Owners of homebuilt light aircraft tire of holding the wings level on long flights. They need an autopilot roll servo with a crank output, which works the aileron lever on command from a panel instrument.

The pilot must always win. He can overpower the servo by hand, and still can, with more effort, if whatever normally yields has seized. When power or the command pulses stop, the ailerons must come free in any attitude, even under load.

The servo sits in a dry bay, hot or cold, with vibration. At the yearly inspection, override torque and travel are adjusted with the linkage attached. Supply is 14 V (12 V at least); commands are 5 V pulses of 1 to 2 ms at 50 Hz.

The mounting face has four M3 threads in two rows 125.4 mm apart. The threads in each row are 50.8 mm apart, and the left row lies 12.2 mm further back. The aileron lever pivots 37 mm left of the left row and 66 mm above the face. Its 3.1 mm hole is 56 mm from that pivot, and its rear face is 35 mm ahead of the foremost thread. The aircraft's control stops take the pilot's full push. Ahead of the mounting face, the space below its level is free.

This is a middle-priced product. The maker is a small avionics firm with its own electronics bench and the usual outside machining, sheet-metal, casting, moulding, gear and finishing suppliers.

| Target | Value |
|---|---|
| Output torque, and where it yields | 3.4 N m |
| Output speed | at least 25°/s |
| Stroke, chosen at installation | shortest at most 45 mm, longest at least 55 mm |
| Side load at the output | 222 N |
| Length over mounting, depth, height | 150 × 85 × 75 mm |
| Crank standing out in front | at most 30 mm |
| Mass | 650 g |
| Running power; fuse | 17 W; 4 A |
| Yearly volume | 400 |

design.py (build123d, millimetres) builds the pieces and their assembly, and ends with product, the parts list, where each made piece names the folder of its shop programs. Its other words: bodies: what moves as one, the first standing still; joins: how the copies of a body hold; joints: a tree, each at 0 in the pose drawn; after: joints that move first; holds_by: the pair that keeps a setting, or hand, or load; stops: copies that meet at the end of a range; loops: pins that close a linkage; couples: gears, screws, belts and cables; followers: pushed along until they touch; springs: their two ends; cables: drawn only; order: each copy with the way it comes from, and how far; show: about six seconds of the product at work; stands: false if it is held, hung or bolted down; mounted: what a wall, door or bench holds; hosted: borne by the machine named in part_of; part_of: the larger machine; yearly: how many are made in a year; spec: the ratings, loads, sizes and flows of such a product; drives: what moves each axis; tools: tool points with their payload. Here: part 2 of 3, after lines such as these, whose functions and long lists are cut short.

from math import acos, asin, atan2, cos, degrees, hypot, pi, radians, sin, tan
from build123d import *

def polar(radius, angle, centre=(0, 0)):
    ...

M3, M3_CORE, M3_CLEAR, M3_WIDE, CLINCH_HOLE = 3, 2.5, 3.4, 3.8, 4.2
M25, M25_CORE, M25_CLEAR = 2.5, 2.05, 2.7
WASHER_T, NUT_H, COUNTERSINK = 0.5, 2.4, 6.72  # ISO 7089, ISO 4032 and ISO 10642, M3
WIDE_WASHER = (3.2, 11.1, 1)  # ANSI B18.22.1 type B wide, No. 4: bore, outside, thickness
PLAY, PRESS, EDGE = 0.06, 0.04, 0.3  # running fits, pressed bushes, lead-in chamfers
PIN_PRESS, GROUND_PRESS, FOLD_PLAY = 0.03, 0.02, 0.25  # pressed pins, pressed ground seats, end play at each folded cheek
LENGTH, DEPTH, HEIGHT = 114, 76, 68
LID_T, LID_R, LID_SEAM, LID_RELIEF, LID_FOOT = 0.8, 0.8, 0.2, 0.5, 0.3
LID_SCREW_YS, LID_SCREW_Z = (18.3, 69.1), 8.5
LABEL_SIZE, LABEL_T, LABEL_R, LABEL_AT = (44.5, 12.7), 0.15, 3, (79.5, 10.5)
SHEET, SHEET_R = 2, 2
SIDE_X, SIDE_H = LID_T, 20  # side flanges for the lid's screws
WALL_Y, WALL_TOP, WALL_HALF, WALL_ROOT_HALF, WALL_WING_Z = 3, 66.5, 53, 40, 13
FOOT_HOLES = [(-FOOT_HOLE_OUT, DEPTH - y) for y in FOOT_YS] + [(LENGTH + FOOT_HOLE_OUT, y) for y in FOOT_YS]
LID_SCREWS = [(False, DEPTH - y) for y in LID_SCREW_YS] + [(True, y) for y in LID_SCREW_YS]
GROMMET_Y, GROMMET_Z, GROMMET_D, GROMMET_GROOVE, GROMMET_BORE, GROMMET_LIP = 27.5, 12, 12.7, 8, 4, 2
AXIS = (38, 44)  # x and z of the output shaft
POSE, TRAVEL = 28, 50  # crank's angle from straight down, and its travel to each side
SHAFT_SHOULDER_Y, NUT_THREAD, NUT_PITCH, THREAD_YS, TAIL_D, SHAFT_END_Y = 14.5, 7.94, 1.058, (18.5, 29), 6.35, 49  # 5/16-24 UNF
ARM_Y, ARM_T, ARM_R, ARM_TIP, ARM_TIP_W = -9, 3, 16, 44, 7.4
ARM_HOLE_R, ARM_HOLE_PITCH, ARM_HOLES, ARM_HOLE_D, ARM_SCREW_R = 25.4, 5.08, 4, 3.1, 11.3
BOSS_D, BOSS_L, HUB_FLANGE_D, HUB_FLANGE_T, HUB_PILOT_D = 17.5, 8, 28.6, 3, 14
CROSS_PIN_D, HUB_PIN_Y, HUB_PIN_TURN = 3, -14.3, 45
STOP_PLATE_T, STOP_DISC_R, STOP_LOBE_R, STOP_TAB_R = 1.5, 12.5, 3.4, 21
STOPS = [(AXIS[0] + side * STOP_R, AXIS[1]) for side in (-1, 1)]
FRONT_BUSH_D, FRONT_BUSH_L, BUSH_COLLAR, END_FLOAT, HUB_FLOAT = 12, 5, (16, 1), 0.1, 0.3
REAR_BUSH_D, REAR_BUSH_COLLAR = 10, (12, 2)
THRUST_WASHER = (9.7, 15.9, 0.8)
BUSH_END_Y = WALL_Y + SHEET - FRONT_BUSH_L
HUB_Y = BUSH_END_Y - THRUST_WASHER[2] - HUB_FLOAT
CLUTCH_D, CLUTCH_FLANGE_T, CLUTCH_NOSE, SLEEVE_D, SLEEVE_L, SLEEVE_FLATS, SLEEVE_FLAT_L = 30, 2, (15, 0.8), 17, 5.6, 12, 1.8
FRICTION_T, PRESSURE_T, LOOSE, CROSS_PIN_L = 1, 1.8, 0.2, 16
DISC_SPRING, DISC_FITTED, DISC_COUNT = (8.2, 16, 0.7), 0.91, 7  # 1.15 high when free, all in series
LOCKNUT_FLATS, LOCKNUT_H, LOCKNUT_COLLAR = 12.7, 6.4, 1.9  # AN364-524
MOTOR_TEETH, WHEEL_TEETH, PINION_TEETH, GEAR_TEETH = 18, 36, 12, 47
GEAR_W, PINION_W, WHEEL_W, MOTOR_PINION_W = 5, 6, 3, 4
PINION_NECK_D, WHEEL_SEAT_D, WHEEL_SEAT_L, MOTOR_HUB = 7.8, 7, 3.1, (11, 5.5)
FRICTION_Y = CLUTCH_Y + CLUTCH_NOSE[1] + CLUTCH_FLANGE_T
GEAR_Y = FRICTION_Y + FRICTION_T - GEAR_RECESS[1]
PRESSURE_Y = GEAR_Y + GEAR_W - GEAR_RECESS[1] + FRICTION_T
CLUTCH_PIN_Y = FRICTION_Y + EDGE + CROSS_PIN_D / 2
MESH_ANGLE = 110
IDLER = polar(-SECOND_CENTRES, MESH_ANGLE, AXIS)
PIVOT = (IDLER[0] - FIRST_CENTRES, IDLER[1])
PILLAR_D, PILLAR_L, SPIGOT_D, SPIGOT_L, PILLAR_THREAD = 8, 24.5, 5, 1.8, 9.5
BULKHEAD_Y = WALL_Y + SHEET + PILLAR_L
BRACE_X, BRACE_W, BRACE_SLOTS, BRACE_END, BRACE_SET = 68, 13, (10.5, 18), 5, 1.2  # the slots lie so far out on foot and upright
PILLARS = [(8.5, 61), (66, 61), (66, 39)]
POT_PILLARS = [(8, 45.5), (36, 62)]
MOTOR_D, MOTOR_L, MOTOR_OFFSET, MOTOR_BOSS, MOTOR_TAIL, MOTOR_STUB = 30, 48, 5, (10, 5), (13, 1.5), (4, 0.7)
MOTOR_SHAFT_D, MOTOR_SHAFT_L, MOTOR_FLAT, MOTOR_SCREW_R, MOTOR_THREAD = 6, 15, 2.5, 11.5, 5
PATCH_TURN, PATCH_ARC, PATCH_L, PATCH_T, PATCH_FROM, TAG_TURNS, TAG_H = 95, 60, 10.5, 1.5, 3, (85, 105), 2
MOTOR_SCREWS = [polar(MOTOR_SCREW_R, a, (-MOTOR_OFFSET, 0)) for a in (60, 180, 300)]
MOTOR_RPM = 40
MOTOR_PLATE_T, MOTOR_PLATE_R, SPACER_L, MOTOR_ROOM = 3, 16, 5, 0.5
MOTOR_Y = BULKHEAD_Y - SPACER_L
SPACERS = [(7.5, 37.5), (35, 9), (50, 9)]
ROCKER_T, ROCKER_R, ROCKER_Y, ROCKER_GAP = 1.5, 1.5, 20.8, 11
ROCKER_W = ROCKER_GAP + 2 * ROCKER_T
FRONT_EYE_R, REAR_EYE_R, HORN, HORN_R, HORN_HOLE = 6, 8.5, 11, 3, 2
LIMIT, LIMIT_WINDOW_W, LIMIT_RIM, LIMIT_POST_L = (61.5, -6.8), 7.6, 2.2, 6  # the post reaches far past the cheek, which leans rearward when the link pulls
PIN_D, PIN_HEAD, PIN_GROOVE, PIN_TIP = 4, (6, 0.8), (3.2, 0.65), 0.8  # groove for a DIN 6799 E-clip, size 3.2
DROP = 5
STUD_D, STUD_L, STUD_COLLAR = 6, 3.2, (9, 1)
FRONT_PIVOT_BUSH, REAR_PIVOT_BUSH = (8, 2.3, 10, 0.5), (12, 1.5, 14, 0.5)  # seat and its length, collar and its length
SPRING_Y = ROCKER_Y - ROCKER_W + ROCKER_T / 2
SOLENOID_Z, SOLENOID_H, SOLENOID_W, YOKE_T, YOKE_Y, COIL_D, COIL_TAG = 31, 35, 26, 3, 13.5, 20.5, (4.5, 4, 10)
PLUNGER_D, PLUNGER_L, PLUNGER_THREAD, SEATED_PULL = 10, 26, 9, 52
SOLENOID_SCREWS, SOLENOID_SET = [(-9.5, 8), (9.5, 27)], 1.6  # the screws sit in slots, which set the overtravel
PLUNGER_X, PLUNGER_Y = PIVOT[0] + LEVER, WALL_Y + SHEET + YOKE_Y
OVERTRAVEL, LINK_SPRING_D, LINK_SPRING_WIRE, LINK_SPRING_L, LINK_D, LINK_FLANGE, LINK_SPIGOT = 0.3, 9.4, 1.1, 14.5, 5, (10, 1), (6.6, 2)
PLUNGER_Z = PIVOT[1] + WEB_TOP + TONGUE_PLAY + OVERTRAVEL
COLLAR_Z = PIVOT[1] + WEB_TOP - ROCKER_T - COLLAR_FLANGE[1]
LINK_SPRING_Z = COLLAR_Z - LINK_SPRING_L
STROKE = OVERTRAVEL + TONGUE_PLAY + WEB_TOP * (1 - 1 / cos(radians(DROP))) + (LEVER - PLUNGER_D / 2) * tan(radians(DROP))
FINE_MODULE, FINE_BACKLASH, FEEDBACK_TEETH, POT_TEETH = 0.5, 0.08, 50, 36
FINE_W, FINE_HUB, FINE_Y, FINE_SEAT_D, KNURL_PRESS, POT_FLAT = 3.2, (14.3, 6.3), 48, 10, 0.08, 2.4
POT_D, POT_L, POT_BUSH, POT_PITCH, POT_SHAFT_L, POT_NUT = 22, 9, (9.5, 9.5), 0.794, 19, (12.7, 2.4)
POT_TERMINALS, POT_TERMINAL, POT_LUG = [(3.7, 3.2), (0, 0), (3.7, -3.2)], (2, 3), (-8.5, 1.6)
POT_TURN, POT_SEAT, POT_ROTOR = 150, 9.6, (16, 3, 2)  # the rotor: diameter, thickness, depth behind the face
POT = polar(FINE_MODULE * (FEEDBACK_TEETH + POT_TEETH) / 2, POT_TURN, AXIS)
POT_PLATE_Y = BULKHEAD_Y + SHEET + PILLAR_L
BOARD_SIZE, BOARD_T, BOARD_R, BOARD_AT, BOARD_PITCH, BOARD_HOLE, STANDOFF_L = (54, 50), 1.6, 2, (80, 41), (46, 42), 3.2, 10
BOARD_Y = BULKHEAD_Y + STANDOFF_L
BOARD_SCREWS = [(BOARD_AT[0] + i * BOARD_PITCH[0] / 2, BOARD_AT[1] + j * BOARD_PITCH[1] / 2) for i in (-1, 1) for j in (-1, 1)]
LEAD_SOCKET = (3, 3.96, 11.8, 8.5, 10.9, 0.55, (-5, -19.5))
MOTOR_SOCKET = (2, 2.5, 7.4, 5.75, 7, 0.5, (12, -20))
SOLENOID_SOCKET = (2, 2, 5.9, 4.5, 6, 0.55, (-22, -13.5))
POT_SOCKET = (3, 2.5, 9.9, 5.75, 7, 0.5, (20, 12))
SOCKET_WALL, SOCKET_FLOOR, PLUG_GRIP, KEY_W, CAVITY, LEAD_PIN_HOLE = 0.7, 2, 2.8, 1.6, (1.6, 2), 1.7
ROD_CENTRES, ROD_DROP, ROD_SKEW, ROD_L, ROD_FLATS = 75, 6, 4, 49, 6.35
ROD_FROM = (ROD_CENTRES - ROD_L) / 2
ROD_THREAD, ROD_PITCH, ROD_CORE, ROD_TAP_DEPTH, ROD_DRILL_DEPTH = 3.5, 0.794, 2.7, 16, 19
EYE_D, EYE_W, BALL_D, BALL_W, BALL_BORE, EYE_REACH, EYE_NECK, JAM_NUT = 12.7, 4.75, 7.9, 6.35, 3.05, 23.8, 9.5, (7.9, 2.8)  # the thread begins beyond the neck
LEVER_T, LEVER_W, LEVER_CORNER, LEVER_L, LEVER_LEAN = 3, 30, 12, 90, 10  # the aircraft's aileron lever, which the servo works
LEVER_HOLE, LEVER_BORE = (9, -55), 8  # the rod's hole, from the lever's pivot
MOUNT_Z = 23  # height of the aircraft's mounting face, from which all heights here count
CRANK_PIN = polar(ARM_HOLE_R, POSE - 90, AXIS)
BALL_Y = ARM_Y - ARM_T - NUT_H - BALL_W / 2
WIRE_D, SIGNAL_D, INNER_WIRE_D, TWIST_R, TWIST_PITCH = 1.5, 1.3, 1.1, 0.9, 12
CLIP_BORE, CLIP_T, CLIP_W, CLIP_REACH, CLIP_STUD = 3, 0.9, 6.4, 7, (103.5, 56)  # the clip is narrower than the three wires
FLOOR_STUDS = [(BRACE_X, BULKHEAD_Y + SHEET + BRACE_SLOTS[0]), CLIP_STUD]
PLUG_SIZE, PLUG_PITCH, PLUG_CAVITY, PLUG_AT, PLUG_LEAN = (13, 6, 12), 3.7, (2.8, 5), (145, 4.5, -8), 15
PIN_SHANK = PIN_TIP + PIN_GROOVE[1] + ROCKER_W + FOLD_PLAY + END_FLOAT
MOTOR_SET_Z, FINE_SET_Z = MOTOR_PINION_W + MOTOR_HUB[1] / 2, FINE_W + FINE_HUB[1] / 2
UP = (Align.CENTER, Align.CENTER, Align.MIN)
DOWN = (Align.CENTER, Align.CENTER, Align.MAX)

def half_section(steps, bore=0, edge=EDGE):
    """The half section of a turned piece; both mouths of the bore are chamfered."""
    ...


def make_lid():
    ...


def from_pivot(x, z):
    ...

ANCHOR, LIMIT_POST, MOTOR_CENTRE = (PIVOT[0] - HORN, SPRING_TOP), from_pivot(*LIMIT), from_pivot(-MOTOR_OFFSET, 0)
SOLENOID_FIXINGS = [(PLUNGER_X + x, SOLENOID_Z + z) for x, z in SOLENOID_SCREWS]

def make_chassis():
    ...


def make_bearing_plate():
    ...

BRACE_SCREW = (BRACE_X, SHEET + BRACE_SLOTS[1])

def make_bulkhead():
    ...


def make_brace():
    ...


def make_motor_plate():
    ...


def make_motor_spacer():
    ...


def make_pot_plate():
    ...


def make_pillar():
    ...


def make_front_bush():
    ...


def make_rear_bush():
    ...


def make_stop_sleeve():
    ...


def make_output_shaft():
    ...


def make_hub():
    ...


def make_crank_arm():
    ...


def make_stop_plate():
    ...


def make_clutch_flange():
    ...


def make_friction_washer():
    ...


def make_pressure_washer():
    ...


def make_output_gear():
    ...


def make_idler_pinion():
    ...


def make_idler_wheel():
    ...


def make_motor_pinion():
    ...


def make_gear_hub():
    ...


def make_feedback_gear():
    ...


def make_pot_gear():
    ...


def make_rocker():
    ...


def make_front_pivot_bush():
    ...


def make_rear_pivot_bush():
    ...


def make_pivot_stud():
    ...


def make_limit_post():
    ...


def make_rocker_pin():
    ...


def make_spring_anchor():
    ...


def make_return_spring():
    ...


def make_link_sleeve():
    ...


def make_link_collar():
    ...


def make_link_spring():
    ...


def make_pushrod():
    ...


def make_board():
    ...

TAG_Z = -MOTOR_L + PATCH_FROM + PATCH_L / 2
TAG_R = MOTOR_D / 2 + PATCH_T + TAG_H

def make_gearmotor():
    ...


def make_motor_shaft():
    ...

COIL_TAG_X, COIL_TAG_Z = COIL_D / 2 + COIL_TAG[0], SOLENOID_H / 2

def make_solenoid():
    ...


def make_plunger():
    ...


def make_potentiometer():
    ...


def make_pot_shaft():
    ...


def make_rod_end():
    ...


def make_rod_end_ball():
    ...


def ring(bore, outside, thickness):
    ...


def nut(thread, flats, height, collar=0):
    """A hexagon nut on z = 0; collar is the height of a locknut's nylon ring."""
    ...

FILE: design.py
def screw(d, length, head_d, head_h, drive, flange=0):
    """A screw with its head on z = 0. drive: "cross" (pan head), "button" or "cap"."""
    with BuildPart() as body:
        with BuildSketch(Plane.XZ):
            with BuildLine():
                Polyline((0, head_h), (0, -length), (0.38 * d, -length), (d / 2, 0.12 * d - length), (d / 2, 0), (max(head_d, flange) / 2, 0))
                if drive == "cap":
                    Polyline((head_d / 2, 0), (head_d / 2, 0.9 * head_h), (0.45 * head_d, head_h), (0, head_h))
                else:
                    rim, crown = (0.4 * head_h, 0.28 * head_d) if drive == "cross" else (0.15 * head_h, 0.21 * head_d)
                    rim, outside = (0.4 * head_h, flange / 2) if flange else (rim, head_d / 2)
                    Polyline((outside, 0), (outside, rim), *([(head_d / 2, rim)] if flange else []))
                    RadiusArc((head_d / 2, rim), (crown, head_h), -0.5 * head_d)
                    Line((crown, head_h), (0, head_h))
            make_face()
        revolve(axis=Axis.Z)
        with BuildSketch(Plane.XY.offset(head_h)):
            if drive == "cross":
                Rectangle(0.52 * head_d, 0.13 * head_d)
                Rectangle(0.13 * head_d, 0.52 * head_d)
            else:
                RegularPolygon(d * (0.417 if drive == "cap" else 0.333), 6, major_radius=False)
        extrude(amount=-0.55 * head_h, mode=Mode.SUBTRACT)
    return body.part


def make_countersunk_screw(length):
    with BuildPart() as body:
        Cylinder(M3 / 2, length, align=DOWN)
        Cone(M3 / 2, COUNTERSINK / 2, (COUNTERSINK - M3) / 2, align=DOWN)
        with BuildSketch():
            RegularPolygon(1, 6, major_radius=False)
        extrude(amount=-1.1, mode=Mode.SUBTRACT)
    return body.part


def make_set_screw(d, length):
    with BuildPart() as body:
        Cylinder(d / 2, length, align=DOWN)
        chamfer(body.edges().sort_by(Axis.Z)[0], 0.12 * d)
        with BuildSketch():
            RegularPolygon(d / 4, 6, major_radius=False)
        extrude(amount=-0.4 * length, mode=Mode.SUBTRACT)
    return body.part


def make_clinch_nut():
    with BuildPart() as body:
        Cylinder(3.15, 1.5, align=UP)
        Cylinder(CLINCH_HOLE / 2, 0.9, align=DOWN)
        Cylinder(M3 / 2, 4, mode=Mode.SUBTRACT)
    return body.part


def make_dowel(d, length):
    with BuildPart() as pin:
        revolve(half_section([(d, length)]), Axis.Z)
    return pin.part


def make_spring_pin():
    with BuildPart() as pin:
        with BuildSketch(Plane.YZ):
            Circle(CROSS_PIN_D / 2)
            Circle(CROSS_PIN_D / 2 - 0.6, mode=Mode.SUBTRACT)
            Rectangle(0.3, CROSS_PIN_D, align=(Align.CENTER, Align.MIN), mode=Mode.SUBTRACT)
        extrude(amount=CROSS_PIN_L / 2, both=True)
    return pin.part


def make_e_clip():
    with BuildPart() as clip:
        with BuildSketch():
            Circle(3.5)
            Circle(PIN_GROOVE[0] / 2, mode=Mode.SUBTRACT)
            Rectangle(PIN_D, 2.7, align=(Align.MIN, Align.CENTER), mode=Mode.SUBTRACT)
        extrude(amount=0.6)
    return clip.part


def make_disc_spring():
    bore, outside, thickness = DISC_SPRING
    with BuildPart() as disc:
        with BuildSketch(Plane.XZ):
            Polygon((outside / 2, 0), (outside / 2, thickness), (bore / 2, DISC_FITTED), (bore / 2, DISC_FITTED - thickness), align=None)
        revolve(axis=Axis.Z)
    return disc.part


def make_grommet():
    panel = LID_T + SHEET
    with BuildPart() as grommet:
        with BuildSketch(Plane.XZ) as section:
            with Locations((GROMMET_BORE / 2, -panel - GROMMET_LIP)):
                Rectangle((GROMMET_D - GROMMET_BORE) / 2, panel + 2 * GROMMET_LIP, align=Align.MIN)
            fillet(section.vertices().group_by(Axis.X)[-1], 0.8 * GROMMET_LIP)
            with Locations((GROMMET_GROOVE / 2, -panel)):
                Rectangle(GROMMET_D, panel, align=Align.MIN, mode=Mode.SUBTRACT)
        revolve(axis=Axis.Z)
    return grommet.part


CLIP_Z = CLIP_BORE / 2 + CLIP_T


def make_cable_clip():
    with BuildPart() as clip:
        with BuildSketch(Plane.YZ):
            with Locations((-CLIP_W / 2, 0)):
                Rectangle(CLIP_W / 2 + CLIP_REACH, 2 * CLIP_T, align=Align.MIN)
            with Locations((CLIP_REACH, CLIP_Z)):
                Circle(CLIP_Z)
                Circle(CLIP_BORE / 2, mode=Mode.SUBTRACT)
        extrude(amount=CLIP_W / 2, both=True)
        Cylinder((M3 + LOOSE) / 2, 2 * CLIP_T, align=UP, mode=Mode.SUBTRACT)
    return clip.part


def make_socket(poles, pitch, width, depth, height, offset, _):
    with BuildPart() as socket:
        with Locations((0, -offset)):
            Box(width, depth, height, align=UP)
            with Locations((0, 0, SOCKET_FLOOR)):
                Box(width - 2 * SOCKET_WALL, depth - 2 * SOCKET_WALL, height, align=UP, mode=Mode.SUBTRACT)
                Box(KEY_W, depth, height, align=(Align.CENTER, Align.MIN, Align.MIN), mode=Mode.SUBTRACT)
    return socket.part


def make_plug(poles, pitch, width, depth, height, offset, _):
    with BuildPart() as plug:
        with Locations((0, -offset, SOCKET_FLOOR)):
            Box(width - 2 * SOCKET_WALL + PRESS, depth - 2 * SOCKET_WALL + PRESS, height + PLUG_GRIP - SOCKET_FLOOR, align=UP)
            Box(KEY_W - LOOSE, depth / 2, height - SOCKET_FLOOR, align=(Align.CENTER, Align.MIN, Align.MIN))
        with Locations((0, -offset, height + PLUG_GRIP)), GridLocations(pitch, 0, poles, 1):
            Box(CAVITY[0], CAVITY[0], CAVITY[1], align=DOWN, mode=Mode.SUBTRACT)
    return plug.part


def make_lead_plug():
    with BuildPart() as plug:
        with BuildSketch():
            RectangleRounded(*PLUG_SIZE[:2], 2.5)
        extrude(amount=-PLUG_SIZE[2])
        with Locations((0, 0, 0), (0, 0, -PLUG_SIZE[2])), GridLocations(PLUG_PITCH, 0, 3, 1):
            Cylinder(PLUG_CAVITY[0] / 2, 2 * PLUG_CAVITY[1], mode=Mode.SUBTRACT)
    return plug.part


def make_aileron_lever():
    with BuildPart() as lever:
        with BuildSketch():
            with Locations((0, LEVER_W / 2)):
                RectangleRounded(LEVER_W, LEVER_L + LEVER_W / 2, LEVER_CORNER, align=(Align.CENTER, Align.MAX))
            Circle(LEVER_BORE / 2, mode=Mode.SUBTRACT)
            with Locations(LEVER_HOLE):
                Circle(ARM_HOLE_D / 2, mode=Mode.SUBTRACT)
        extrude(amount=LEVER_T)
    return lever.part


def make_label():
    with BuildPart() as label:
        with BuildSketch():
            RectangleRounded(*LABEL_SIZE, LABEL_R)
        extrude(amount=LABEL_T)
    return label.part


# ---------------------------------------------------------------- places


def front(at, y, turn=0):
    """At (x, z) and depth y, with the piece's z toward the viewer."""
    return Location((at[0], y, at[1]), (90, 0, turn))


def rear(at, y, turn=0):
    """At (x, z) and depth y, with the piece's z away from the viewer."""
    return Location((at[0], y, at[1]), (-90, 0, -turn))


def meshed(turn, teeth, toward, mate_teeth):
    """The turn of the mate that lies in the direction toward from a gear."""
    return toward + 180 - (0.5 - (toward - turn) * teeth / 360 % 1) * 360 / mate_teeth


ARM_TURN = POSE - 90
SHAFT_TURN = ARM_TURN + HUB_PIN_TURN
MOTOR_TURN = 180
IDLER_TURN = meshed(MOTOR_TURN, MOTOR_TEETH, 0, WHEEL_TEETH)
GEAR_TURN = meshed(IDLER_TURN, PINION_TEETH, MESH_ANGLE, GEAR_TEETH)
FEEDBACK_TURN = 90 + POSE  # both set screws point up at neutral
POT_GEAR_TURN = meshed(FEEDBACK_TURN, FEEDBACK_TEETH, POT_TURN, POT_TEETH) + 8 * 360 / POT_TEETH
BACK_Y = BULKHEAD_Y + SHEET
IDLER_Y = ROCKER_Y - ROCKER_T - FOLD_PLAY
MOTOR_PINION_Y = MOTOR_Y - MOTOR_BOSS[1] - MOTOR_ROOM
PIN_Y = ROCKER_Y - ROCKER_W + PIN_SHANK
LINK = Pos(PLUNGER_X, PLUNGER_Y, LINK_SPRING_Z - LINK_FLANGE[1])
FINE_GEARS = [(AXIS, FEEDBACK_TURN, (TAIL_D - PLAY) / 2), (POT, POT_GEAR_TURN, POT_FLAT)]  # place, turn, and where the set screw bears
ARM_SCREWS = [polar(ARM_SCREW_R, ARM_TURN + 90 * k, AXIS) for k in range(4)]
ROD = front(CRANK_PIN, BALL_Y, 180 + ROD_DROP) * Rot(0, -ROD_SKEW, 0)
FAR_EYE = (ROD * Pos(ROD_CENTRES, 0, 0)).position
LEVER_PIN, FAR_Y = (FAR_EYE.X, FAR_EYE.Z), FAR_EYE.Y
LEVER_PIVOT = polar(-hypot(*LEVER_HOLE), degrees(atan2(LEVER_HOLE[1], LEVER_HOLE[0])) + LEVER_LEAN, LEVER_PIN)
LEVER_FACE_Y = FAR_Y - BALL_W / 2 - NUT_H - LEVER_T
BOARD = Location(Plane((BOARD_AT[0], BOARD_Y, BOARD_AT[1]), x_dir=(-1, 0, 0), z_dir=(0, 1, 0)))
LEAD_PLUG = Location(PLUG_AT, (PLUG_LEAN, 0, 90))
CLIP = Location((*CLIP_STUD, SHEET), (0, 0, 90))
NUT_SEATS = [*[Pos(*at, SHEET + under) for at, under in zip(FLOOR_STUDS, (SHEET, 2 * CLIP_T))], *[rear(at, BACK_Y) for at in SPACERS]]


def on_board(socket):
    return BOARD * Pos(*socket[-1], BOARD_T)


def side(right, inset, y, z):
    """On the left or right end of the box, with the piece's z outward."""
    return Location((LENGTH - inset if right else inset, y, z), (0, 90 if right else -90, 0))


if __name__ == "__main__":
    pillar, sleeve, pivot_stud, friction = make_pillar(), make_stop_sleeve(), make_pivot_stud(), make_friction_washer()
    spacer, gear_hub, spring_pin, motor_screw = make_motor_spacer(), make_gear_hub(), make_spring_pin(), make_countersunk_screw(6)
    clinch_nut, disc, rod_end, ball = make_clinch_nut(), make_disc_spring(), make_rod_end(), make_rod_end_ball()
    washer, wide_washer, standoff = ring(3.2, 7, WASHER_T), ring(*WIDE_WASHER), ring(M3, CLINCH_HOLE, STANDOFF_L)
    locknut, spacing_nut, arm_nut, jam_nut = nut(M3, 5.5, NUT_H, 1.6), nut(M3, 5.5, NUT_H), nut(M25, 5, 2), nut(ROD_THREAD, *JAM_NUT)
    pan_screw, mounting_screw = (screw(M3, length, 5.6, 2.4, "cross") for length in (6, 10))
    frame_screw, stud_screw, spacer_screw = (screw(M3, length, 5.2, 1.65, "button", 6.9) for length in (8, 6, 16))
    arm_screw, link_screw, pivot_screw = screw(M25, 10, 5, 2.1, "cross"), make_countersunk_screw(25), screw(M3, 20, 5.5, 3, "cap")
    stud, gear_screw = make_dowel(M3, 10), make_set_screw(M3, 4)
    spring_y = PRESSURE_Y + PRESSURE_T
    assembly = Compound(children=[
        Location() * make_chassis(),  # Chassis-1
        Location() * make_lid(),  # Lid-1
        Pos(*LABEL_AT, HEIGHT) * make_label(),  # Label-1
        *[side(right, SIDE_X + SHEET, y, LID_SCREW_Z) * Rot(180, 0, 0) * clinch_nut for right, y in LID_SCREWS],  # Clinch nut
        front(BRACE_SCREW, BULKHEAD_Y) * clinch_nut,  # Clinch nut-5
        *[front(at, WALL_Y + SHEET) * stud for at in STOPS],  # Stop stud
        *[side(right, 0, y, LID_SCREW_Z) * pan_screw for right, y in LID_SCREWS],  # Lid screw
        *[Pos(*at, SHEET) * wide_washer for at in FOOT_HOLES],  # Mounting washer
        *[Pos(*at, SHEET + WIDE_WASHER[2]) * mounting_screw for at in FOOT_HOLES],  # Mounting screw
        front(AXIS, WALL_Y) * make_bearing_plate(),  # Bearing plate-1
        front(AXIS, WALL_Y + SHEET + BUSH_COLLAR[1]) * make_front_bush(),  # Front bush-1
        front(AXIS, BUSH_END_Y) * ring(*THRUST_WASHER),  # Thrust washer-1
        *[front(at, WALL_Y - SHEET) * sleeve for at in STOPS],  # Stop sleeve
        *[front(at, BULKHEAD_Y + SPIGOT_L) * pillar for at in PILLARS],  # Pillar
        *[front(at, POT_PLATE_Y + SPIGOT_L) * pillar for at in POT_PILLARS],  # Pillar
        *[front(at, WALL_Y) * frame_screw for at in PILLARS],  # Frame screw
        *[rear(at, BACK_Y) * frame_screw for at in PILLARS],  # Frame screw
        *[front(at, BULKHEAD_Y) * frame_screw for at in POT_PILLARS],  # Frame screw
        *[rear(at, POT_PLATE_Y + SHEET) * frame_screw for at in POT_PILLARS],  # Frame screw
        front(PIVOT, WALL_Y + SHEET + STUD_COLLAR[1] + STUD_L) * pivot_stud,  # Pivot stud-1
        front(LIMIT_POST, WALL_Y + SHEET + STUD_COLLAR[1] + LIMIT_POST_L) * make_limit_post(),  # Limit post-1
        *[front(at, WALL_Y) * stud_screw for at in (PIVOT, LIMIT_POST)],  # Stud screw
        front((0, 0), BACK_Y) * make_bulkhead(),  # Bulkhead-1
        Pos(BRACE_X, BACK_Y, SHEET) * make_brace(),  # Brace-1
        rear(BRACE_SCREW, BACK_Y + SHEET) * frame_screw,  # Frame screw-11
        front(PIVOT, MOTOR_Y) * make_motor_plate(),  # Motor plate-1
        *[front(at, BULKHEAD_Y + SPIGOT_L) * spacer for at in SPACERS],  # Motor spacer
        *[front(at, MOTOR_Y - MOTOR_PLATE_T) * spacer_screw for at in SPACERS],  # Spacer screw
        *[Pos(*at) * stud for at in FLOOR_STUDS],  # Floor stud
        CLIP * make_cable_clip(),  # Cable clip-1
        *[seat * washer for seat in NUT_SEATS],  # Washer
        *[seat * Pos(0, 0, WASHER_T) * locknut for seat in NUT_SEATS],  # Locknut
        front(AXIS, BACK_Y + REAR_BUSH_COLLAR[1]) * make_rear_bush(),  # Rear bush-1
        front(AXIS, SHAFT_END_Y, SHAFT_TURN) * make_output_shaft(),  # Output shaft-1
        front(AXIS, HUB_Y, SHAFT_TURN) * make_hub(),  # Hub-1
        front(AXIS, HUB_PIN_Y, SHAFT_TURN) * spring_pin,  # Hub pin-1
        front(AXIS, ARM_Y, ARM_TURN) * make_crank_arm(),  # Crank arm-1
        front(AXIS, ARM_Y + HUB_FLANGE_T + STOP_PLATE_T, ARM_TURN) * make_stop_plate(),  # Stop plate-1
        *[front(at, ARM_Y - ARM_T, ARM_TURN) * arm_screw for at in ARM_SCREWS],  # Arm screw
        *[rear(at, ARM_Y + HUB_FLANGE_T + STOP_PLATE_T, ARM_TURN + 90 * k + 90) * arm_nut for k, at in enumerate(ARM_SCREWS)],  # Arm nut
        front(AXIS, FRICTION_Y + SLEEVE_L, SHAFT_TURN) * make_clutch_flange(),  # Clutch flange-1
        front(AXIS, CLUTCH_PIN_Y, SHAFT_TURN) * spring_pin,  # Clutch pin-1
        *[front(AXIS, y) * friction for y in (FRICTION_Y + FRICTION_T, PRESSURE_Y)],  # Friction washer
        front(AXIS, GEAR_Y + GEAR_W, GEAR_TURN) * make_output_gear(),  # Output gear-1
        front(AXIS, spring_y, SHAFT_TURN) * make_pressure_washer(),  # Pressure washer-1
        *[(front(AXIS, spring_y + (k + 1) * DISC_FITTED) if k % 2 else rear(AXIS, spring_y + k * DISC_FITTED)) * disc for k in range(DISC_COUNT)],  # Disc spring
        rear(AXIS, spring_y + DISC_COUNT * DISC_FITTED) * nut(NUT_THREAD, LOCKNUT_FLATS, LOCKNUT_H - LOCKNUT_COLLAR, LOCKNUT_COLLAR),  # Torque nut-1
        front(PIVOT, ROCKER_Y) * make_rocker(),  # Rocker-1
        front(PIVOT, ROCKER_Y - ROCKER_W + FRONT_PIVOT_BUSH[1]) * make_front_pivot_bush(),  # Front pivot bush-1
        front(PIVOT, ROCKER_Y + REAR_PIVOT_BUSH[3]) * make_rear_pivot_bush(),  # Rear pivot bush-1
        front(IDLER, IDLER_Y, IDLER_TURN) * make_idler_pinion(),  # Idler pinion-1
        front(IDLER, IDLER_Y - WHEEL_SEAT_L + WHEEL_W, IDLER_TURN) * make_idler_wheel(),  # Idler wheel-1
        front(IDLER, PIN_Y) * make_rocker_pin(),  # Rocker pin-1
        front(IDLER, PIN_Y - PIN_TIP, 270) * make_e_clip(),  # E-clip-1

        rear(ANCHOR, WALL_Y + SHEET - SPIGOT_L) * make_spring_anchor(),  # Spring anchor-1
        Pos(ANCHOR[0], SPRING_Y, PIVOT[1]) * make_return_spring(),  # Return spring-1
        front(PIVOT, MOTOR_Y) * make_gearmotor(),  # Gearmotor-1
        front(PIVOT, MOTOR_Y, MOTOR_TURN) * make_motor_shaft(),  # Motor shaft-1
        *[front(from_pivot(*at), MOTOR_Y - MOTOR_PLATE_T) * motor_screw for at in MOTOR_SCREWS],  # Motor screw
        front(PIVOT, MOTOR_PINION_Y, MOTOR_TURN) * make_motor_pinion(),  # Motor pinion-1
        front(PIVOT, MOTOR_PINION_Y - MOTOR_SET_Z, MOTOR_TURN) * Location(Plane.YZ.offset(MOTOR_FLAT + 3)) * make_set_screw(M25, 3),  # Pinion screw-1
        Pos(PLUNGER_X, PLUNGER_Y, SOLENOID_Z) * make_solenoid(),  # Solenoid-1
        Pos(PLUNGER_X, PLUNGER_Y, PLUNGER_Z) * make_plunger(),  # Plunger-1
        *[front(at, WALL_Y) * stud_screw for at in SOLENOID_FIXINGS],  # Solenoid screw
        LINK * make_link_sleeve(),  # Link sleeve-1
        LINK * Pos(0, 0, LINK_FLANGE[1]) * make_link_spring(),  # Link spring-1
        Pos(PLUNGER_X, PLUNGER_Y, COLLAR_Z) * make_link_collar(),  # Link collar-1
        LINK * Rot(180, 0, 0) * link_screw,  # Link screw-1
        front(POT, POT_PLATE_Y + SHEET) * make_pot_plate(),  # Pot plate-1
        front(POT, POT_PLATE_Y + SHEET) * make_potentiometer(),  # Potentiometer-1
        front(POT, POT_PLATE_Y + SHEET, POT_GEAR_TURN) * make_pot_shaft(),  # Pot shaft-1
        front(POT, POT_PLATE_Y) * nut(POT_BUSH[0], *POT_NUT),  # Pot nut-1
        front(AXIS, FINE_Y, FEEDBACK_TURN) * make_feedback_gear(),  # Feedback gear-1
        front(POT, FINE_Y, POT_GEAR_TURN) * make_pot_gear(),  # Pot gear-1
        *[front(at, FINE_Y, turn) * gear_hub for at, turn, _ in FINE_GEARS],  # Gear hub
        *[front(at, FINE_Y - FINE_SET_Z, turn) * Location(Plane.YZ.offset(tip + 4)) * gear_screw for at, turn, tip in FINE_GEARS],  # Gear screw
        *[rear(at, BULKHEAD_Y) * standoff for at in BOARD_SCREWS],  # Standoff
        BOARD * make_board(),  # Board-1
        *[rear(at, BOARD_Y + BOARD_T) * pan_screw for at in BOARD_SCREWS],  # Board screw
        on_board(LEAD_SOCKET) * make_socket(*LEAD_SOCKET),  # Supply socket-1
        on_board(LEAD_SOCKET) * make_plug(*LEAD_SOCKET),  # Supply plug-1
        on_board(MOTOR_SOCKET) * make_socket(*MOTOR_SOCKET),  # Motor socket-1
        on_board(MOTOR_SOCKET) * make_plug(*MOTOR_SOCKET),  # Motor plug-1
        on_board(SOLENOID_SOCKET) * make_socket(*SOLENOID_SOCKET),  # Solenoid socket-1
        on_board(SOLENOID_SOCKET) * make_plug(*SOLENOID_SOCKET),  # Solenoid plug-1
        on_board(POT_SOCKET) * make_socket(*POT_SOCKET),  # Pot socket-1
        on_board(POT_SOCKET) * make_plug(*POT_SOCKET),  # Pot plug-1
        side(True, 0, GROMMET_Y, GROMMET_Z) * make_grommet(),  # Grommet-1
        LEAD_PLUG * make_lead_plug(),  # Lead plug-1
        ROD * Pos(ROD_FROM, 0, 0) * Rot(0, 90, 0) * make_pushrod(),  # Pushrod-1
        ROD * rod_end,  # Rod end-1
        ROD * Location((ROD_CENTRES, 0, 0), (0, 0, 180)) * rod_end,  # Rod end-2
        *[ROD * Pos(x, 0, 0) * Rot(0, 90, 0) * jam_nut for x in (ROD_FROM - JAM_NUT[1], ROD_FROM + ROD_L)],  # Jam nut
        front(CRANK_PIN, BALL_Y) * ball,  # Rod end ball-1
        front(CRANK_PIN, ARM_Y - ARM_T) * spacing_nut,  # Spacing nut-1
        front(CRANK_PIN, BALL_Y - BALL_W / 2) * wide_washer,  # Safety washer-1
        front(CRANK_PIN, BALL_Y - BALL_W / 2 - WIDE_WASHER[2]) * pivot_screw,  # Pivot screw-1
        rear(CRANK_PIN, ARM_Y) * washer,  # Washer-6
        rear(CRANK_PIN, ARM_Y + WASHER_T) * locknut,  # Locknut-6
        front(LEVER_PIN, FAR_Y) * ball,  # Rod end ball-2
        front(LEVER_PIN, FAR_Y - BALL_W / 2) * spacing_nut,  # Spacing nut-2
        rear(LEVER_PIN, FAR_Y + BALL_W / 2) * wide_washer,  # Safety washer-2
        rear(LEVER_PIN, FAR_Y + BALL_W / 2 + WIDE_WASHER[2]) * pivot_screw,  # Pivot screw-2
        front(LEVER_PIVOT, LEVER_FACE_Y + LEVER_T, LEVER_LEAN) * make_aileron_lever(),  # Aileron lever-1
        front(LEVER_PIN, LEVER_FACE_Y) * washer,  # Washer-7
        front(LEVER_PIN, LEVER_FACE_Y - WASHER_T) * locknut,  # Locknut-7
    ])
    assembly.position = (0, 0, MOUNT_Z)

# ---------------------------------------------------------------- wiring


def raised(x, y, z):
    return [x, y, z + MOUNT_Z]


def point(at, y):
    return raised(at[0], y, at[1])


def wire(d, colour, *stations):
    """A wire through stations of (point, direction)."""
    return {"d": d, "finish": f"{colour} plastic", "through": [["frame", raised(*at), list(way)] for at, way in stations]}


def pole(socket, k, above=0):
    """Pole k of the plug on a socket, or the place so far behind it."""
    poles, pitch, _, _, height, offset, _ = socket
    return (on_board(socket) * Pos((k - (poles - 1) / 2) * pitch, -offset, height + PLUG_GRIP + above)).position


X, Y, Z = Vector(1, 0, 0), Vector(0, 1, 0), Vector(0, 0, 1)
CLIP_EYE = (CLIP * Pos(0, CLIP_REACH, CLIP_Z)).position
GROMMET_EYE = Vector(LENGTH, GROMMET_Y, GROMMET_Z)
LEAD_PATH = Spline(GROMMET_EYE + 2.5 * X, (123.5, 25.5, 11.5), (130, 23, 10.5), (136.5, 19.5, 9), (141.5, 15, 7), (144.5, 10.5, 3), tangents=(X, (0.25, -0.55, -0.8)))


def lead(k, d, colour):
    """One wire of the lead: from the supply plug through clip and grommet, then twisted with the others, to the lead's plug."""
    phase = 120 * k - 30
    sideways, up = polar(TWIST_R, phase)
    eye = CLIP_EYE + Vector(sideways, 0, up)
    stations = [(pole(LEAD_SOCKET, k, -CAVITY[1]), Y), (pole(LEAD_SOCKET, k, 3), Y), ((eye.X - 2 - 2.5 * k, eye.Y + 14 - up, 16), (0.25, 0, -1)),
                (eye + CLIP_W / 2 * Y, -Y), (eye - CLIP_W / 2 * Y, -Y), (eye + Vector(3, -17, 6), (0.15, -1, 0.25)), (GROMMET_EYE + Vector(-5, sideways, up), X)]
    count = round(6 * LEAD_PATH.length / TWIST_PITCH)
    for i in range(count + 1):
        along = LEAD_PATH % (i / count)
        level = Z.cross(along).normalized()
        sideways, up = polar(TWIST_R, phase + 60 * i)
        out = level * sideways + along.cross(level) * up
        stations.append((LEAD_PATH @ (i / count) + out, (along + along.cross(out) * (2 * pi / TWIST_PITCH * (0 < i < count))).normalized()))
    mouth, inward = (LEAD_PLUG * Pos(((k + 2) % 3 - 1) * PLUG_PITCH, 0)).position, -Plane(LEAD_PLUG).z_dir
    return wire(d, colour, *stations, (mouth, inward), (mouth + PLUG_CAVITY[1] * inward, inward))


def motor_wire(k, colour):
    """From the motor's tag, out under the potentiometer and down to the plug."""
    x, z = polar(TAG_R, TAG_TURNS[k], MOTOR_CENTRE)
    tag = Vector(x, MOTOR_Y - TAG_Z, z)
    return wire(INNER_WIRE_D, colour, (tag, Y), (tag + Vector(5, 4 + 1.5 * k, 0.5), X), ((AXIS[0], tag.Y + 4 + 1.5 * k, z), (1, 0, -0.2)),
                (pole(MOTOR_SOCKET, k, 13) - (9 + 2 * k) * X + (5 + 2 * k) * Z, (1, -0.4, -0.6)),
                (pole(MOTOR_SOCKET, k, 2), -Y), (pole(MOTOR_SOCKET, k, -CAVITY[1]), -Y))


def solenoid_wire(k, colour):
    """From the coil's tag, past the right edges of bulkhead and board, round to the plug."""
    tag = Vector(PLUNGER_X + COIL_TAG_X - 1.5, PLUNGER_Y + COIL_TAG[1] / 2 + 1, SOLENOID_Z + COIL_TAG_Z + (k - 0.5) * COIL_TAG[1])
    return wire(INNER_WIRE_D, colour, (tag, Y), ((tag.X, BOARD_Y + 8, tag.Z), Y), (pole(SOLENOID_SOCKET, k, 12 + 2 * k) + (3 + k) * X + 9 * Z, (-0.3, 0, -1)),
                (pole(SOLENOID_SOCKET, k, 2), -Y), (pole(SOLENOID_SOCKET, k, -CAVITY[1]), -Y))


def pot_wire(k, colour):
    x, z = POT_TERMINALS[k]
    tip = Vector(POT[0] + x, POT_PLATE_Y + SHEET + POT_L + POT_TERMINAL[1], POT[1] + z)
    return wire(INNER_WIRE_D, colour, (tip, Y), (tip + 4 * (X + Y), X), (pole(POT_SOCKET, k, 19) - 9 * X + z * Z, (1, -0.4, 0)),
                (pole(POT_SOCKET, k, 3), -Y), (pole(POT_SOCKET, k, -CAVITY[1]), -Y))


# ---------------------------------------------------------------- product


def made(folder, material, finish, **more):
    return {"folder": folder, "material": material, "finish": finish, **more}


def bought(name, finish, material, **more):
    return {"bought": name, "finish": finish, "material": material, **more}


def thread(male, d, pitch, start, end):
    return {"male": male, "d": d, "pitch": pitch, "from": list(start), "to": list(end)}


def copies(name, *numbers):
    return [f"{name}-{n}" for n in numbers]


def put(names, way, travel, **more):
    return {"put": [names] if isinstance(names, str) else names, "from": list(way), "travel": travel, **more}


def radial(turn):
    return [cos(radians(turn)), 0, sin(radians(turn))]


ROD_WAY = (FAR_EYE - ROD.position).normalized()
GEARMOTOR = "DC gear motor 30 x 48 mm, 12 V 0.7 A, 200:1, 40 rpm, 0.7 N m"
SOLENOID = "C-frame pull solenoid 6 ohm 6 W, class F, continuous duty at 1 A: 2.5 N at 6.5 mm, 52 N seated; plunger 10 mm, tapped M3"
POTENTIOMETER = "continuous-turn potentiometer 5k, 22 mm, with 3/8-32 bush"
ROD_END = "male rod end bearing, 1/8 in ball, 6-32 UNC shank"
SHEET_ALLOY, BAR_ALLOY, STAINLESS, BRONZE = "aluminium 5052-H32", "aluminium 6061-T6", "stainless steel 303", "phosphor bronze"
CASE_STEEL = "case-hardening steel 16MnCr5"
RATIO = GEAR_TEETH / PINION_TEETH * WHEEL_TEETH / MOTOR_TEETH
DISCS = copies("Disc spring", *range(1, DISC_COUNT + 1))
TOWARD_VIEWER = [0, -1, 0]
LEFT_STOP, RIGHT_STOP = -TRAVEL - POSE, TRAVEL - POSE

product = {
    "name": "Autopilot roll servo with crank arm",
    "yearly": 400,
    "part_of": "aircraft aileron controls",
    "stands": False,
    "mounted": ["Chassis-1", *copies("Mounting screw", 1, 2, 3, 4)],
    "pieces": {
        "Chassis": made("chassis", SHEET_ALLOY, "aluminium"),
        "Lid": made("lid", SHEET_ALLOY, "black paint"),
        "Bearing plate": made("bearing_plate", SHEET_ALLOY, "aluminium"),
        "Bulkhead": made("bulkhead", SHEET_ALLOY, "aluminium"),
        "Brace": made("brace", SHEET_ALLOY, "aluminium"),
        "Motor plate": made("motor_plate", SHEET_ALLOY, "aluminium"),
        "Motor spacer": made("motor_spacer", BAR_ALLOY, "aluminium"),
        "Pot plate": made("pot_plate", SHEET_ALLOY, "aluminium"),
        "Pillar": made("pillar", BAR_ALLOY, "aluminium"),
        "Front bush": made("front_bush", BRONZE, "bronze"),
        "Rear bush": made("rear_bush", BRONZE, "bronze"),
        "Stop sleeve": made("stop_sleeve", STAINLESS, "stainless steel"),
        "Output shaft": made("output_shaft", STAINLESS, "stainless steel"),
        "Hub": made("hub", BAR_ALLOY, "aluminium"),
        "Crank arm": made("crank_arm", BAR_ALLOY, "aluminium"),
        "Stop plate": made("stop_plate", "stainless steel 304", "stainless steel"),
        "Clutch flange": made("clutch_flange", STAINLESS, "stainless steel"),
        "Friction washer": made("friction_washer", "phenolic laminate", "#7a4a26 plastic"),
        "Pressure washer": made("pressure_washer", "stainless steel 304", "stainless steel"),
        "Output gear": made("output_gear", CASE_STEEL, "nickel"),
        "Idler pinion": made("idler_pinion", CASE_STEEL, "blackened steel"),
        "Idler wheel": made("idler_wheel", CASE_STEEL, "blackened steel"),
        "Motor pinion": made("motor_pinion", CASE_STEEL, "blackened steel"),
        "Feedback gear": made("feedback_gear", "PA6", "white plastic"),
        "Pot gear": made("pot_gear", "PA6", "white plastic"),
        "Gear hub": made("gear_hub", BAR_ALLOY, "aluminium"),
        "Rocker": made("rocker", "mild steel S235", "zinc steel"),
        "Front pivot bush": made("front_pivot_bush", BRONZE, "bronze"),
        "Rear pivot bush": made("rear_pivot_bush", BRONZE, "bronze"),
        "Pivot stud": made("pivot_stud", STAINLESS, "stainless steel"),
        "Limit post": made("limit_post", STAINLESS, "stainless steel"),
        "Rocker pin": made("rocker_pin", CASE_STEEL, "blackened steel"),
        "Spring anchor": made("spring_anchor", STAINLESS, "stainless steel"),
        "Return spring": made("return_spring", "spring steel", "steel"),
        "Link sleeve": made("link_sleeve", STAINLESS, "stainless steel"),
        "Link spring": made("link_spring", "spring steel", "steel"),
        "Pushrod": made("pushrod", BAR_ALLOY, "aluminium"),
        "Board": made("board", "FR4", "green plastic"),
        "Link collar": made("link_collar", BRONZE, "bronze"),
        "Gearmotor": bought(GEARMOTOR, "zinc steel", "steel", grams=148, threads=[thread(False, M3, 0.5, (*at, 0), (*at, -MOTOR_THREAD)) for at in MOTOR_SCREWS]),
        "Motor shaft": bought(GEARMOTOR, "steel", "steel", grams=4),
        "Solenoid": bought(SOLENOID, "zinc steel", "steel", grams=87, threads=[thread(False, M3, 0.5, (x, -YOKE_Y, z), (x, YOKE_T - YOKE_Y, z)) for x, z in SOLENOID_SCREWS]),
        "Plunger": bought(SOLENOID, "steel", "steel", grams=16, threads=[thread(False, M3, 0.5, (0, 0, 0), (0, 0, PLUNGER_THREAD))]),
        "Potentiometer": bought(POTENTIOMETER, "#2a4f9a plastic", "plastic", grams=14, threads=[thread(True, POT_BUSH[0], POT_PITCH, (0, 0, 0), (0, 0, POT_BUSH[1]))]),
        "Pot shaft": bought(POTENTIOMETER, "stainless steel", "stainless steel", grams=5),
        "Pot nut": bought("panel nut 3/8-32", "zinc steel", "steel", threads=[thread(False, POT_BUSH[0], POT_PITCH, (0, 0, 0), (0, 0, POT_NUT[1]))]),
        "Rod end": bought(ROD_END, "#c9b88a steel", "steel", grams=4.5, threads=[thread(True, ROD_THREAD, ROD_PITCH, (EYE_NECK, 0, 0), (EYE_REACH, 0, 0))]),
        "Rod end ball": bought(ROD_END, "chrome", "steel", grams=1.5),
        "Jam nut": bought("hexagon nut 6-32 UNC", "zinc steel", "steel", threads=[thread(False, ROD_THREAD, ROD_PITCH, (0, 0, 0), (0, 0, JAM_NUT[1]))]),
        "Torque nut": bought("thin nylon-insert locknut AN364-524, 5/16-24 UNF", "zinc steel", "steel", threads=[thread(False, NUT_THREAD, NUT_PITCH, (0, 0, 0), (0, 0, LOCKNUT_H))]),
        "Disc spring": bought("disc spring to DIN 2093, 16 x 8.2 x 0.7, free height 1.15", "blackened steel", "spring steel"),
        "Thrust washer": bought("sintered bronze thrust washer 3/8 x 5/8 x 1/32 in", "bronze", "bronze"),
        "Hub pin": bought("spring pin ISO 8752 3 x 16", "blackened steel", "spring steel"),
        "Clutch pin": bought("spring pin ISO 8752 3 x 16", "blackened steel", "spring steel"),
        "Frame screw": bought("flanged button head screw M3 x 8", "zinc steel", "steel", threads=[thread(True, M3, 0.5, (0, 0, 0), (0, 0, -8))]),
        "Stud screw": bought("flanged button head screw M3 x 6", "zinc steel", "steel", threads=[thread(True, M3, 0.5, (0, 0, 0), (0, 0, -6))]),
        "Solenoid screw": bought("flanged button head screw M3 x 6", "zinc steel", "steel", threads=[thread(True, M3, 0.5, (0, 0, 0), (0, 0, -6))]),
        "Spacer screw": bought("flanged button head screw M3 x 16", "zinc steel", "steel", threads=[thread(True, M3, 0.5, (0, 0, 0), (0, 0, -16))]),
        "Mounting washer": bought("wide flat washer 3.2 x 11.1 x 1", "zinc steel", "steel"),
        "Safety washer": bought("wide flat washer 3.2 x 11.1 x 1", "zinc steel", "steel"),
        "Mounting screw": {"bought": "ISO7045 M3x10", "hosted": True},
        "Lid screw": {"bought": "ISO7045 M3x6"},
        "Board screw": {"bought": "ISO7045 M3x6"},
        "Stop stud": {"bought": "STUD M3x10"},
        "Arm screw": {"bought": "ISO7045 M2.5x10"},
        "Motor screw": {"bought": "ISO10642 M3x6"},
        "Link screw": {"bought": "ISO10642 M3x25"},
        "Pivot screw": {"bought": "ISO4762 M3x20", "finish": "blackened steel"},  # class 12.9; its full spacing nut clamps the ball with 2.5 kN, so the joint stays shut at 290 N
        "Pinion screw": {"bought": "ISO4026 M2.5x3"},
        "Gear screw": {"bought": "ISO4026 M3x4"},
        "Arm nut": {"bought": "ISO4032 M2.5"},
        "Spacing nut": {"bought": "ISO4032 M3"},
        "Locknut": {"bought": "ISO10511 M3"},
        "Washer": {"bought": "ISO7089 M3"},
        "Clinch nut": {"bought": "CLINCH M3"},
        "Standoff": {"bought": "STANDOFF M3x10"},
        "Floor stud": {"bought": "STUD M3x10"},
        "E-clip": {"bought": "DIN6799 3.2"},
        "Grommet": bought("rubber grommet, 4 mm bore, for an 8 mm hole", "black rubber", "rubber"),
        "Cable clip": bought("nylon P-clip cable clamp 3 mm", "white plastic", "PA6"),
        "Supply socket": bought("JST VH socket, 3 poles, 10 A", "white plastic", "PA6"),
        "Supply plug": bought("JST VH plug, 3 poles, 10 A", "white plastic", "PA6"),
        "Motor socket": bought("JST XH socket, 2 poles, 3 A", "white plastic", "PA6"),
        "Motor plug": bought("JST XH plug, 2 poles, 3 A", "white plastic", "PA6"),
        "Solenoid socket": bought("JST PH socket, 2 poles, 2 A", "white plastic", "PA6"),
        "Solenoid plug": bought("JST PH plug, 2 poles, 2 A", "white plastic", "PA6"),
        "Pot socket": bought("JST XH socket, 3 poles, 3 A", "white plastic", "PA6"),
        "Pot plug": bought("JST XH plug, 3 poles, 3 A", "white plastic", "PA6"),
        "Lead plug": bought("free-hanging nylon plug, 3 poles, 5 A", "#e6dfc4 plastic", "PA6"),
        "Aileron lever": bought("the aircraft's aileron lever", "black paint", "aluminium", prop=True),  # not sold with the servo; its bearing and cables are left out
        "Label": bought("blank self-adhesive label 1.75 x 0.5 in", "white plastic", "paper"),
    },
    # The friction washers are not keyed and may slip on either face, and the rocker's pin is free to turn
    "bodies": {
        "frame": ["Chassis-1"],
        "crank": ["Output shaft-1", "Hub-1", "Hub pin-1", "Crank arm-1", "Stop plate-1", *copies("Arm screw", 1, 2, 3, 4), *copies("Arm nut", 1, 2, 3, 4),
                  "Clutch flange-1", "Clutch pin-1", *copies("Friction washer", 1, 2), "Pressure washer-1", *DISCS, "Torque nut-1",
                  "Feedback gear-1", "Gear hub-1", "Gear screw-1", "Rod end ball-1", "Spacing nut-1", "Safety washer-1", "Pivot screw-1", "Washer-6", "Locknut-6"],
        "output gear": ["Output gear-1"],
        "rocker": ["Rocker-1", "Front pivot bush-1", "Rear pivot bush-1", "Rocker pin-1", "E-clip-1"],
        "idler": ["Idler pinion-1", "Idler wheel-1"],
        "rotor": ["Motor shaft-1", "Motor pinion-1", "Pinion screw-1"],
        "plunger": ["Plunger-1", "Link sleeve-1", "Link screw-1"],
        "collar": ["Link collar-1"],
        "wiper": ["Pot shaft-1", "Pot gear-1", "Gear hub-2", "Gear screw-2"],
        "pushrod": ["Pushrod-1", *copies("Rod end", 1, 2), *copies("Jam nut", 1, 2)],
        "lever": ["Aileron lever-1", "Rod end ball-2", "Spacing nut-2", "Safety washer-2", "Pivot screw-2", "Washer-7", "Locknut-7"],
    },
    # Every screw without a locknut, the set screws, the stop sleeves and the potentiometer's nut go in with medium threadlocker; only their threads count here
    "joins": [
        # Clinch nuts, floor and stop studs and standoffs are self-clinching: the sheet flows into a groove under their heads
        *[[name, "Chassis-1", "press"] for name in (*copies("Clinch nut", 1, 2, 3, 4), *copies("Stop stud", 1, 2), *copies("Floor stud", 1, 2), "Front bush-1", "Spring anchor-1")],
        *[[name, "Bulkhead-1", "press"] for name in (*copies("Standoff", 1, 2, 3, 4), "Rear bush-1", "Clinch nut-5")],
        ["Front pivot bush-1", "Rocker-1", "press"], ["Rear pivot bush-1", "Rocker-1", "press"], ["Idler wheel-1", "Idler pinion-1", "press"],
        ["Feedback gear-1", "Gear hub-1", "press"], ["Pot gear-1", "Gear hub-2", "press"],
        ["Hub pin-1", "Hub-1", "press"], ["Hub pin-1", "Output shaft-1", "press"],
        ["Clutch pin-1", "Clutch flange-1", "press"], ["Clutch pin-1", "Output shaft-1", "press"],
        *[[f"{name} socket-1", "Board-1", "solder"] for name in ("Supply", "Motor", "Solenoid", "Pot")],
        # The plugs are held by their contacts and a moulded catch, and pull out by hand
        *[[f"{name} plug-1", f"{name} socket-1", "press"] for name in ("Supply", "Motor", "Solenoid", "Pot")],
        ["Label-1", "Lid-1", "glue"],
    ],
    "joints": [
        {"name": "crank", "type": "hinge", "on": "frame", "moves": "crank", "at": point(AXIS, WALL_Y), "axis": TOWARD_VIEWER, "range": [LEFT_STOP, RIGHT_STOP]},
        # In use the clutch slips with the gears in mesh: the motor holds the output gear while the pilot turns the crank
        {"name": "clutch", "type": "hinge", "on": "crank", "moves": "output gear", "at": point(AXIS, CLUTCH_PIN_Y), "axis": TOWARD_VIEWER,
         "after": {"plunger": -STROKE}, "holds_by": ["Friction washer-2", "Output gear-1"]},
        {"name": "engage", "type": "hinge", "on": "frame", "moves": "rocker", "at": point(PIVOT, ROCKER_Y - ROCKER_W / 2), "axis": TOWARD_VIEWER, "range": [-DROP, 0]},
        {"name": "plunger", "type": "slide", "on": "frame", "moves": "plunger", "at": raised(PLUNGER_X, PLUNGER_Y, SOLENOID_Z), "axis": [0, 0, 1], "range": [-STROKE, 0]},
        # In an overload the rocker presses the collar further down its sleeve, until the plunger leaves its seat and the gears part; only the overtravel counts here
        {"name": "overtravel", "type": "slide", "on": "plunger", "moves": "collar", "at": raised(PLUNGER_X, PLUNGER_Y, COLLAR_Z), "axis": [0, 0, 1], "range": [0, OVERTRAVEL]},
        {"name": "idler", "type": "hinge", "on": "rocker", "moves": "idler", "at": point(IDLER, ROCKER_Y - ROCKER_W / 2), "axis": TOWARD_VIEWER},
        # The motor is screwed to its plate; its shaft is counted from the rocker, which swings about the same axis
        {"name": "motor", "type": "hinge", "on": "rocker", "moves": "rotor", "at": point(PIVOT, MOTOR_Y), "axis": TOWARD_VIEWER},
        {"name": "feedback", "type": "hinge", "on": "frame", "moves": "wiper", "at": point(POT, POT_PLATE_Y), "axis": TOWARD_VIEWER},
        # Each rod end tilts 8 degrees before it meets its safety washer, and the rod's skew takes 4 of them
        {"name": "rod", "type": "ball", "on": "crank", "moves": "pushrod", "at": point(CRANK_PIN, BALL_Y), "axis": TOWARD_VIEWER},
        {"name": "aileron lever", "type": "hinge", "on": "frame", "moves": "lever", "at": point(LEVER_PIVOT, LEVER_FACE_Y + LEVER_T / 2), "axis": TOWARD_VIEWER, "hosted": True},
    ],
    "loops": [
        {"between": ["pushrod", "lever"], "type": "ball", "at": raised(*FAR_EYE), "axis": TOWARD_VIEWER},
    ],
    "followers": [
        {"joint": "overtravel", "between": ["Link collar-1", "Rocker-1"], "toward": 1},
        {"joint": "engage", "between": ["Rocker-1", "Link collar-1"], "toward": -1},
    ],
    "couples": [
        # Power runs from motor to idler to output gear, and this mesh is open while the rocker is dropped; the crank leads here
        {"follows": "idler", "drive": "crank", "ratio": -GEAR_TEETH / PINION_TEETH, "between": ["Idler pinion-1", "Output gear-1"]},
        {"follows": "motor", "drive": "idler", "ratio": -WHEEL_TEETH / MOTOR_TEETH, "between": ["Motor pinion-1", "Idler wheel-1"]},
        {"follows": "feedback", "drive": "crank", "ratio": -FEEDBACK_TEETH / POT_TEETH, "between": ["Pot gear-1", "Feedback gear-1"]},
    ],
    "stops": [
        {"joint": "crank", "at": LEFT_STOP, "between": ["Stop plate-1", "Stop sleeve-1"]},
        {"joint": "crank", "at": RIGHT_STOP, "between": ["Stop plate-1", "Stop sleeve-2"]},
        {"joint": "engage", "at": 0, "between": ["Rocker-1", "Limit post-1"]},
        {"joint": "engage", "at": -DROP, "between": ["Rocker-1", "Limit post-1"]},
        {"joint": "overtravel", "at": OVERTRAVEL, "between": ["Link collar-1", "Plunger-1"]},
    ],
    "springs": [
        {"copy": "Return spring-1", "from": ["rocker", point(from_pivot(-HORN, 0), SPRING_Y)], "to": ["frame", point(ANCHOR, SPRING_Y)]},
        {"copy": "Link spring-1", "from": ["plunger", raised(PLUNGER_X, PLUNGER_Y, LINK_SPRING_Z)], "to": ["collar", raised(PLUNGER_X, PLUNGER_Y, COLLAR_Z)]},
    ],
    "drives": [
        # 0.7 N m x 7.8 x 0.8 gives 4.4 N m, and the clutch is set to slip at 3.4
        {"joint": "crank", "by": ["Gearmotor-1", "Motor shaft-1"], "rated": 3.4, "peak": 3.4, "speed": MOTOR_RPM * 6 / RATIO, "with": "plunger"},
        # The solenoid gives this seated only, and under a tenth of it with the rocker dropped
        {"joint": "plunger", "by": ["Solenoid-1", "Plunger-1"], "rated": SEATED_PULL, "peak": SEATED_PULL, "speed": 60},
    ],
    "tools": [{"on": "Pivot screw-1", "at": point(CRANK_PIN, BALL_Y), "payload_kg": 13.5}],
    # Supply: 14 V (12 V at least) from the aircraft's master switch and 4 A fuse, 0.7 to 1.3 A running and 2.2 A at most while engaging, by the lead (red and black, 18 AWG) to J1.
    # Logic rail: 5 V, 8 mA, from the regulator U1.
    # Command: a 5 V pulse of 1 to 2 ms at about 50 Hz, by the green wire (24 AWG, doubled in its crimp) to J1; the gates U5 set each pulse against the timer U6.
    # Gearmotor: 0.7 A, limited to 0.94 A by the H-bridge U3, on J2 by two 22 AWG wires. It runs in proportion to the error and is braked at rest.
    # Solenoid: 1.4 A for 2 s and then 1 A, chopped by the bridge U4, on J3 by two 24 AWG wires.
    # Potentiometer: 5 V, 0.7 mA, on J4 by three 24 AWG wires; its wiper sets the timer's period through U2.
    # The range trimmer, the potentiometer's null and the clutch nut are set with the lid off.
    # Stop: the master switch or the stick's button breaks the supply, or the watchdog U7 misses the pulses for 70 ms; the motor stops and the spring drops the gears out of mesh.
    "cables": [
        lead(0, WIRE_D, "red"), lead(1, SIGNAL_D, "#1f9d6b"), lead(2, WIRE_D, "black"),
        motor_wire(0, "red"), motor_wire(1, "black"), solenoid_wire(0, "yellow"), solenoid_wire(1, "yellow"),
        pot_wire(0, "white"), pot_wire(1, "green"), pot_wire(2, "white"),
    ],
    "order": [
        {"put": ["Chassis-1"]},
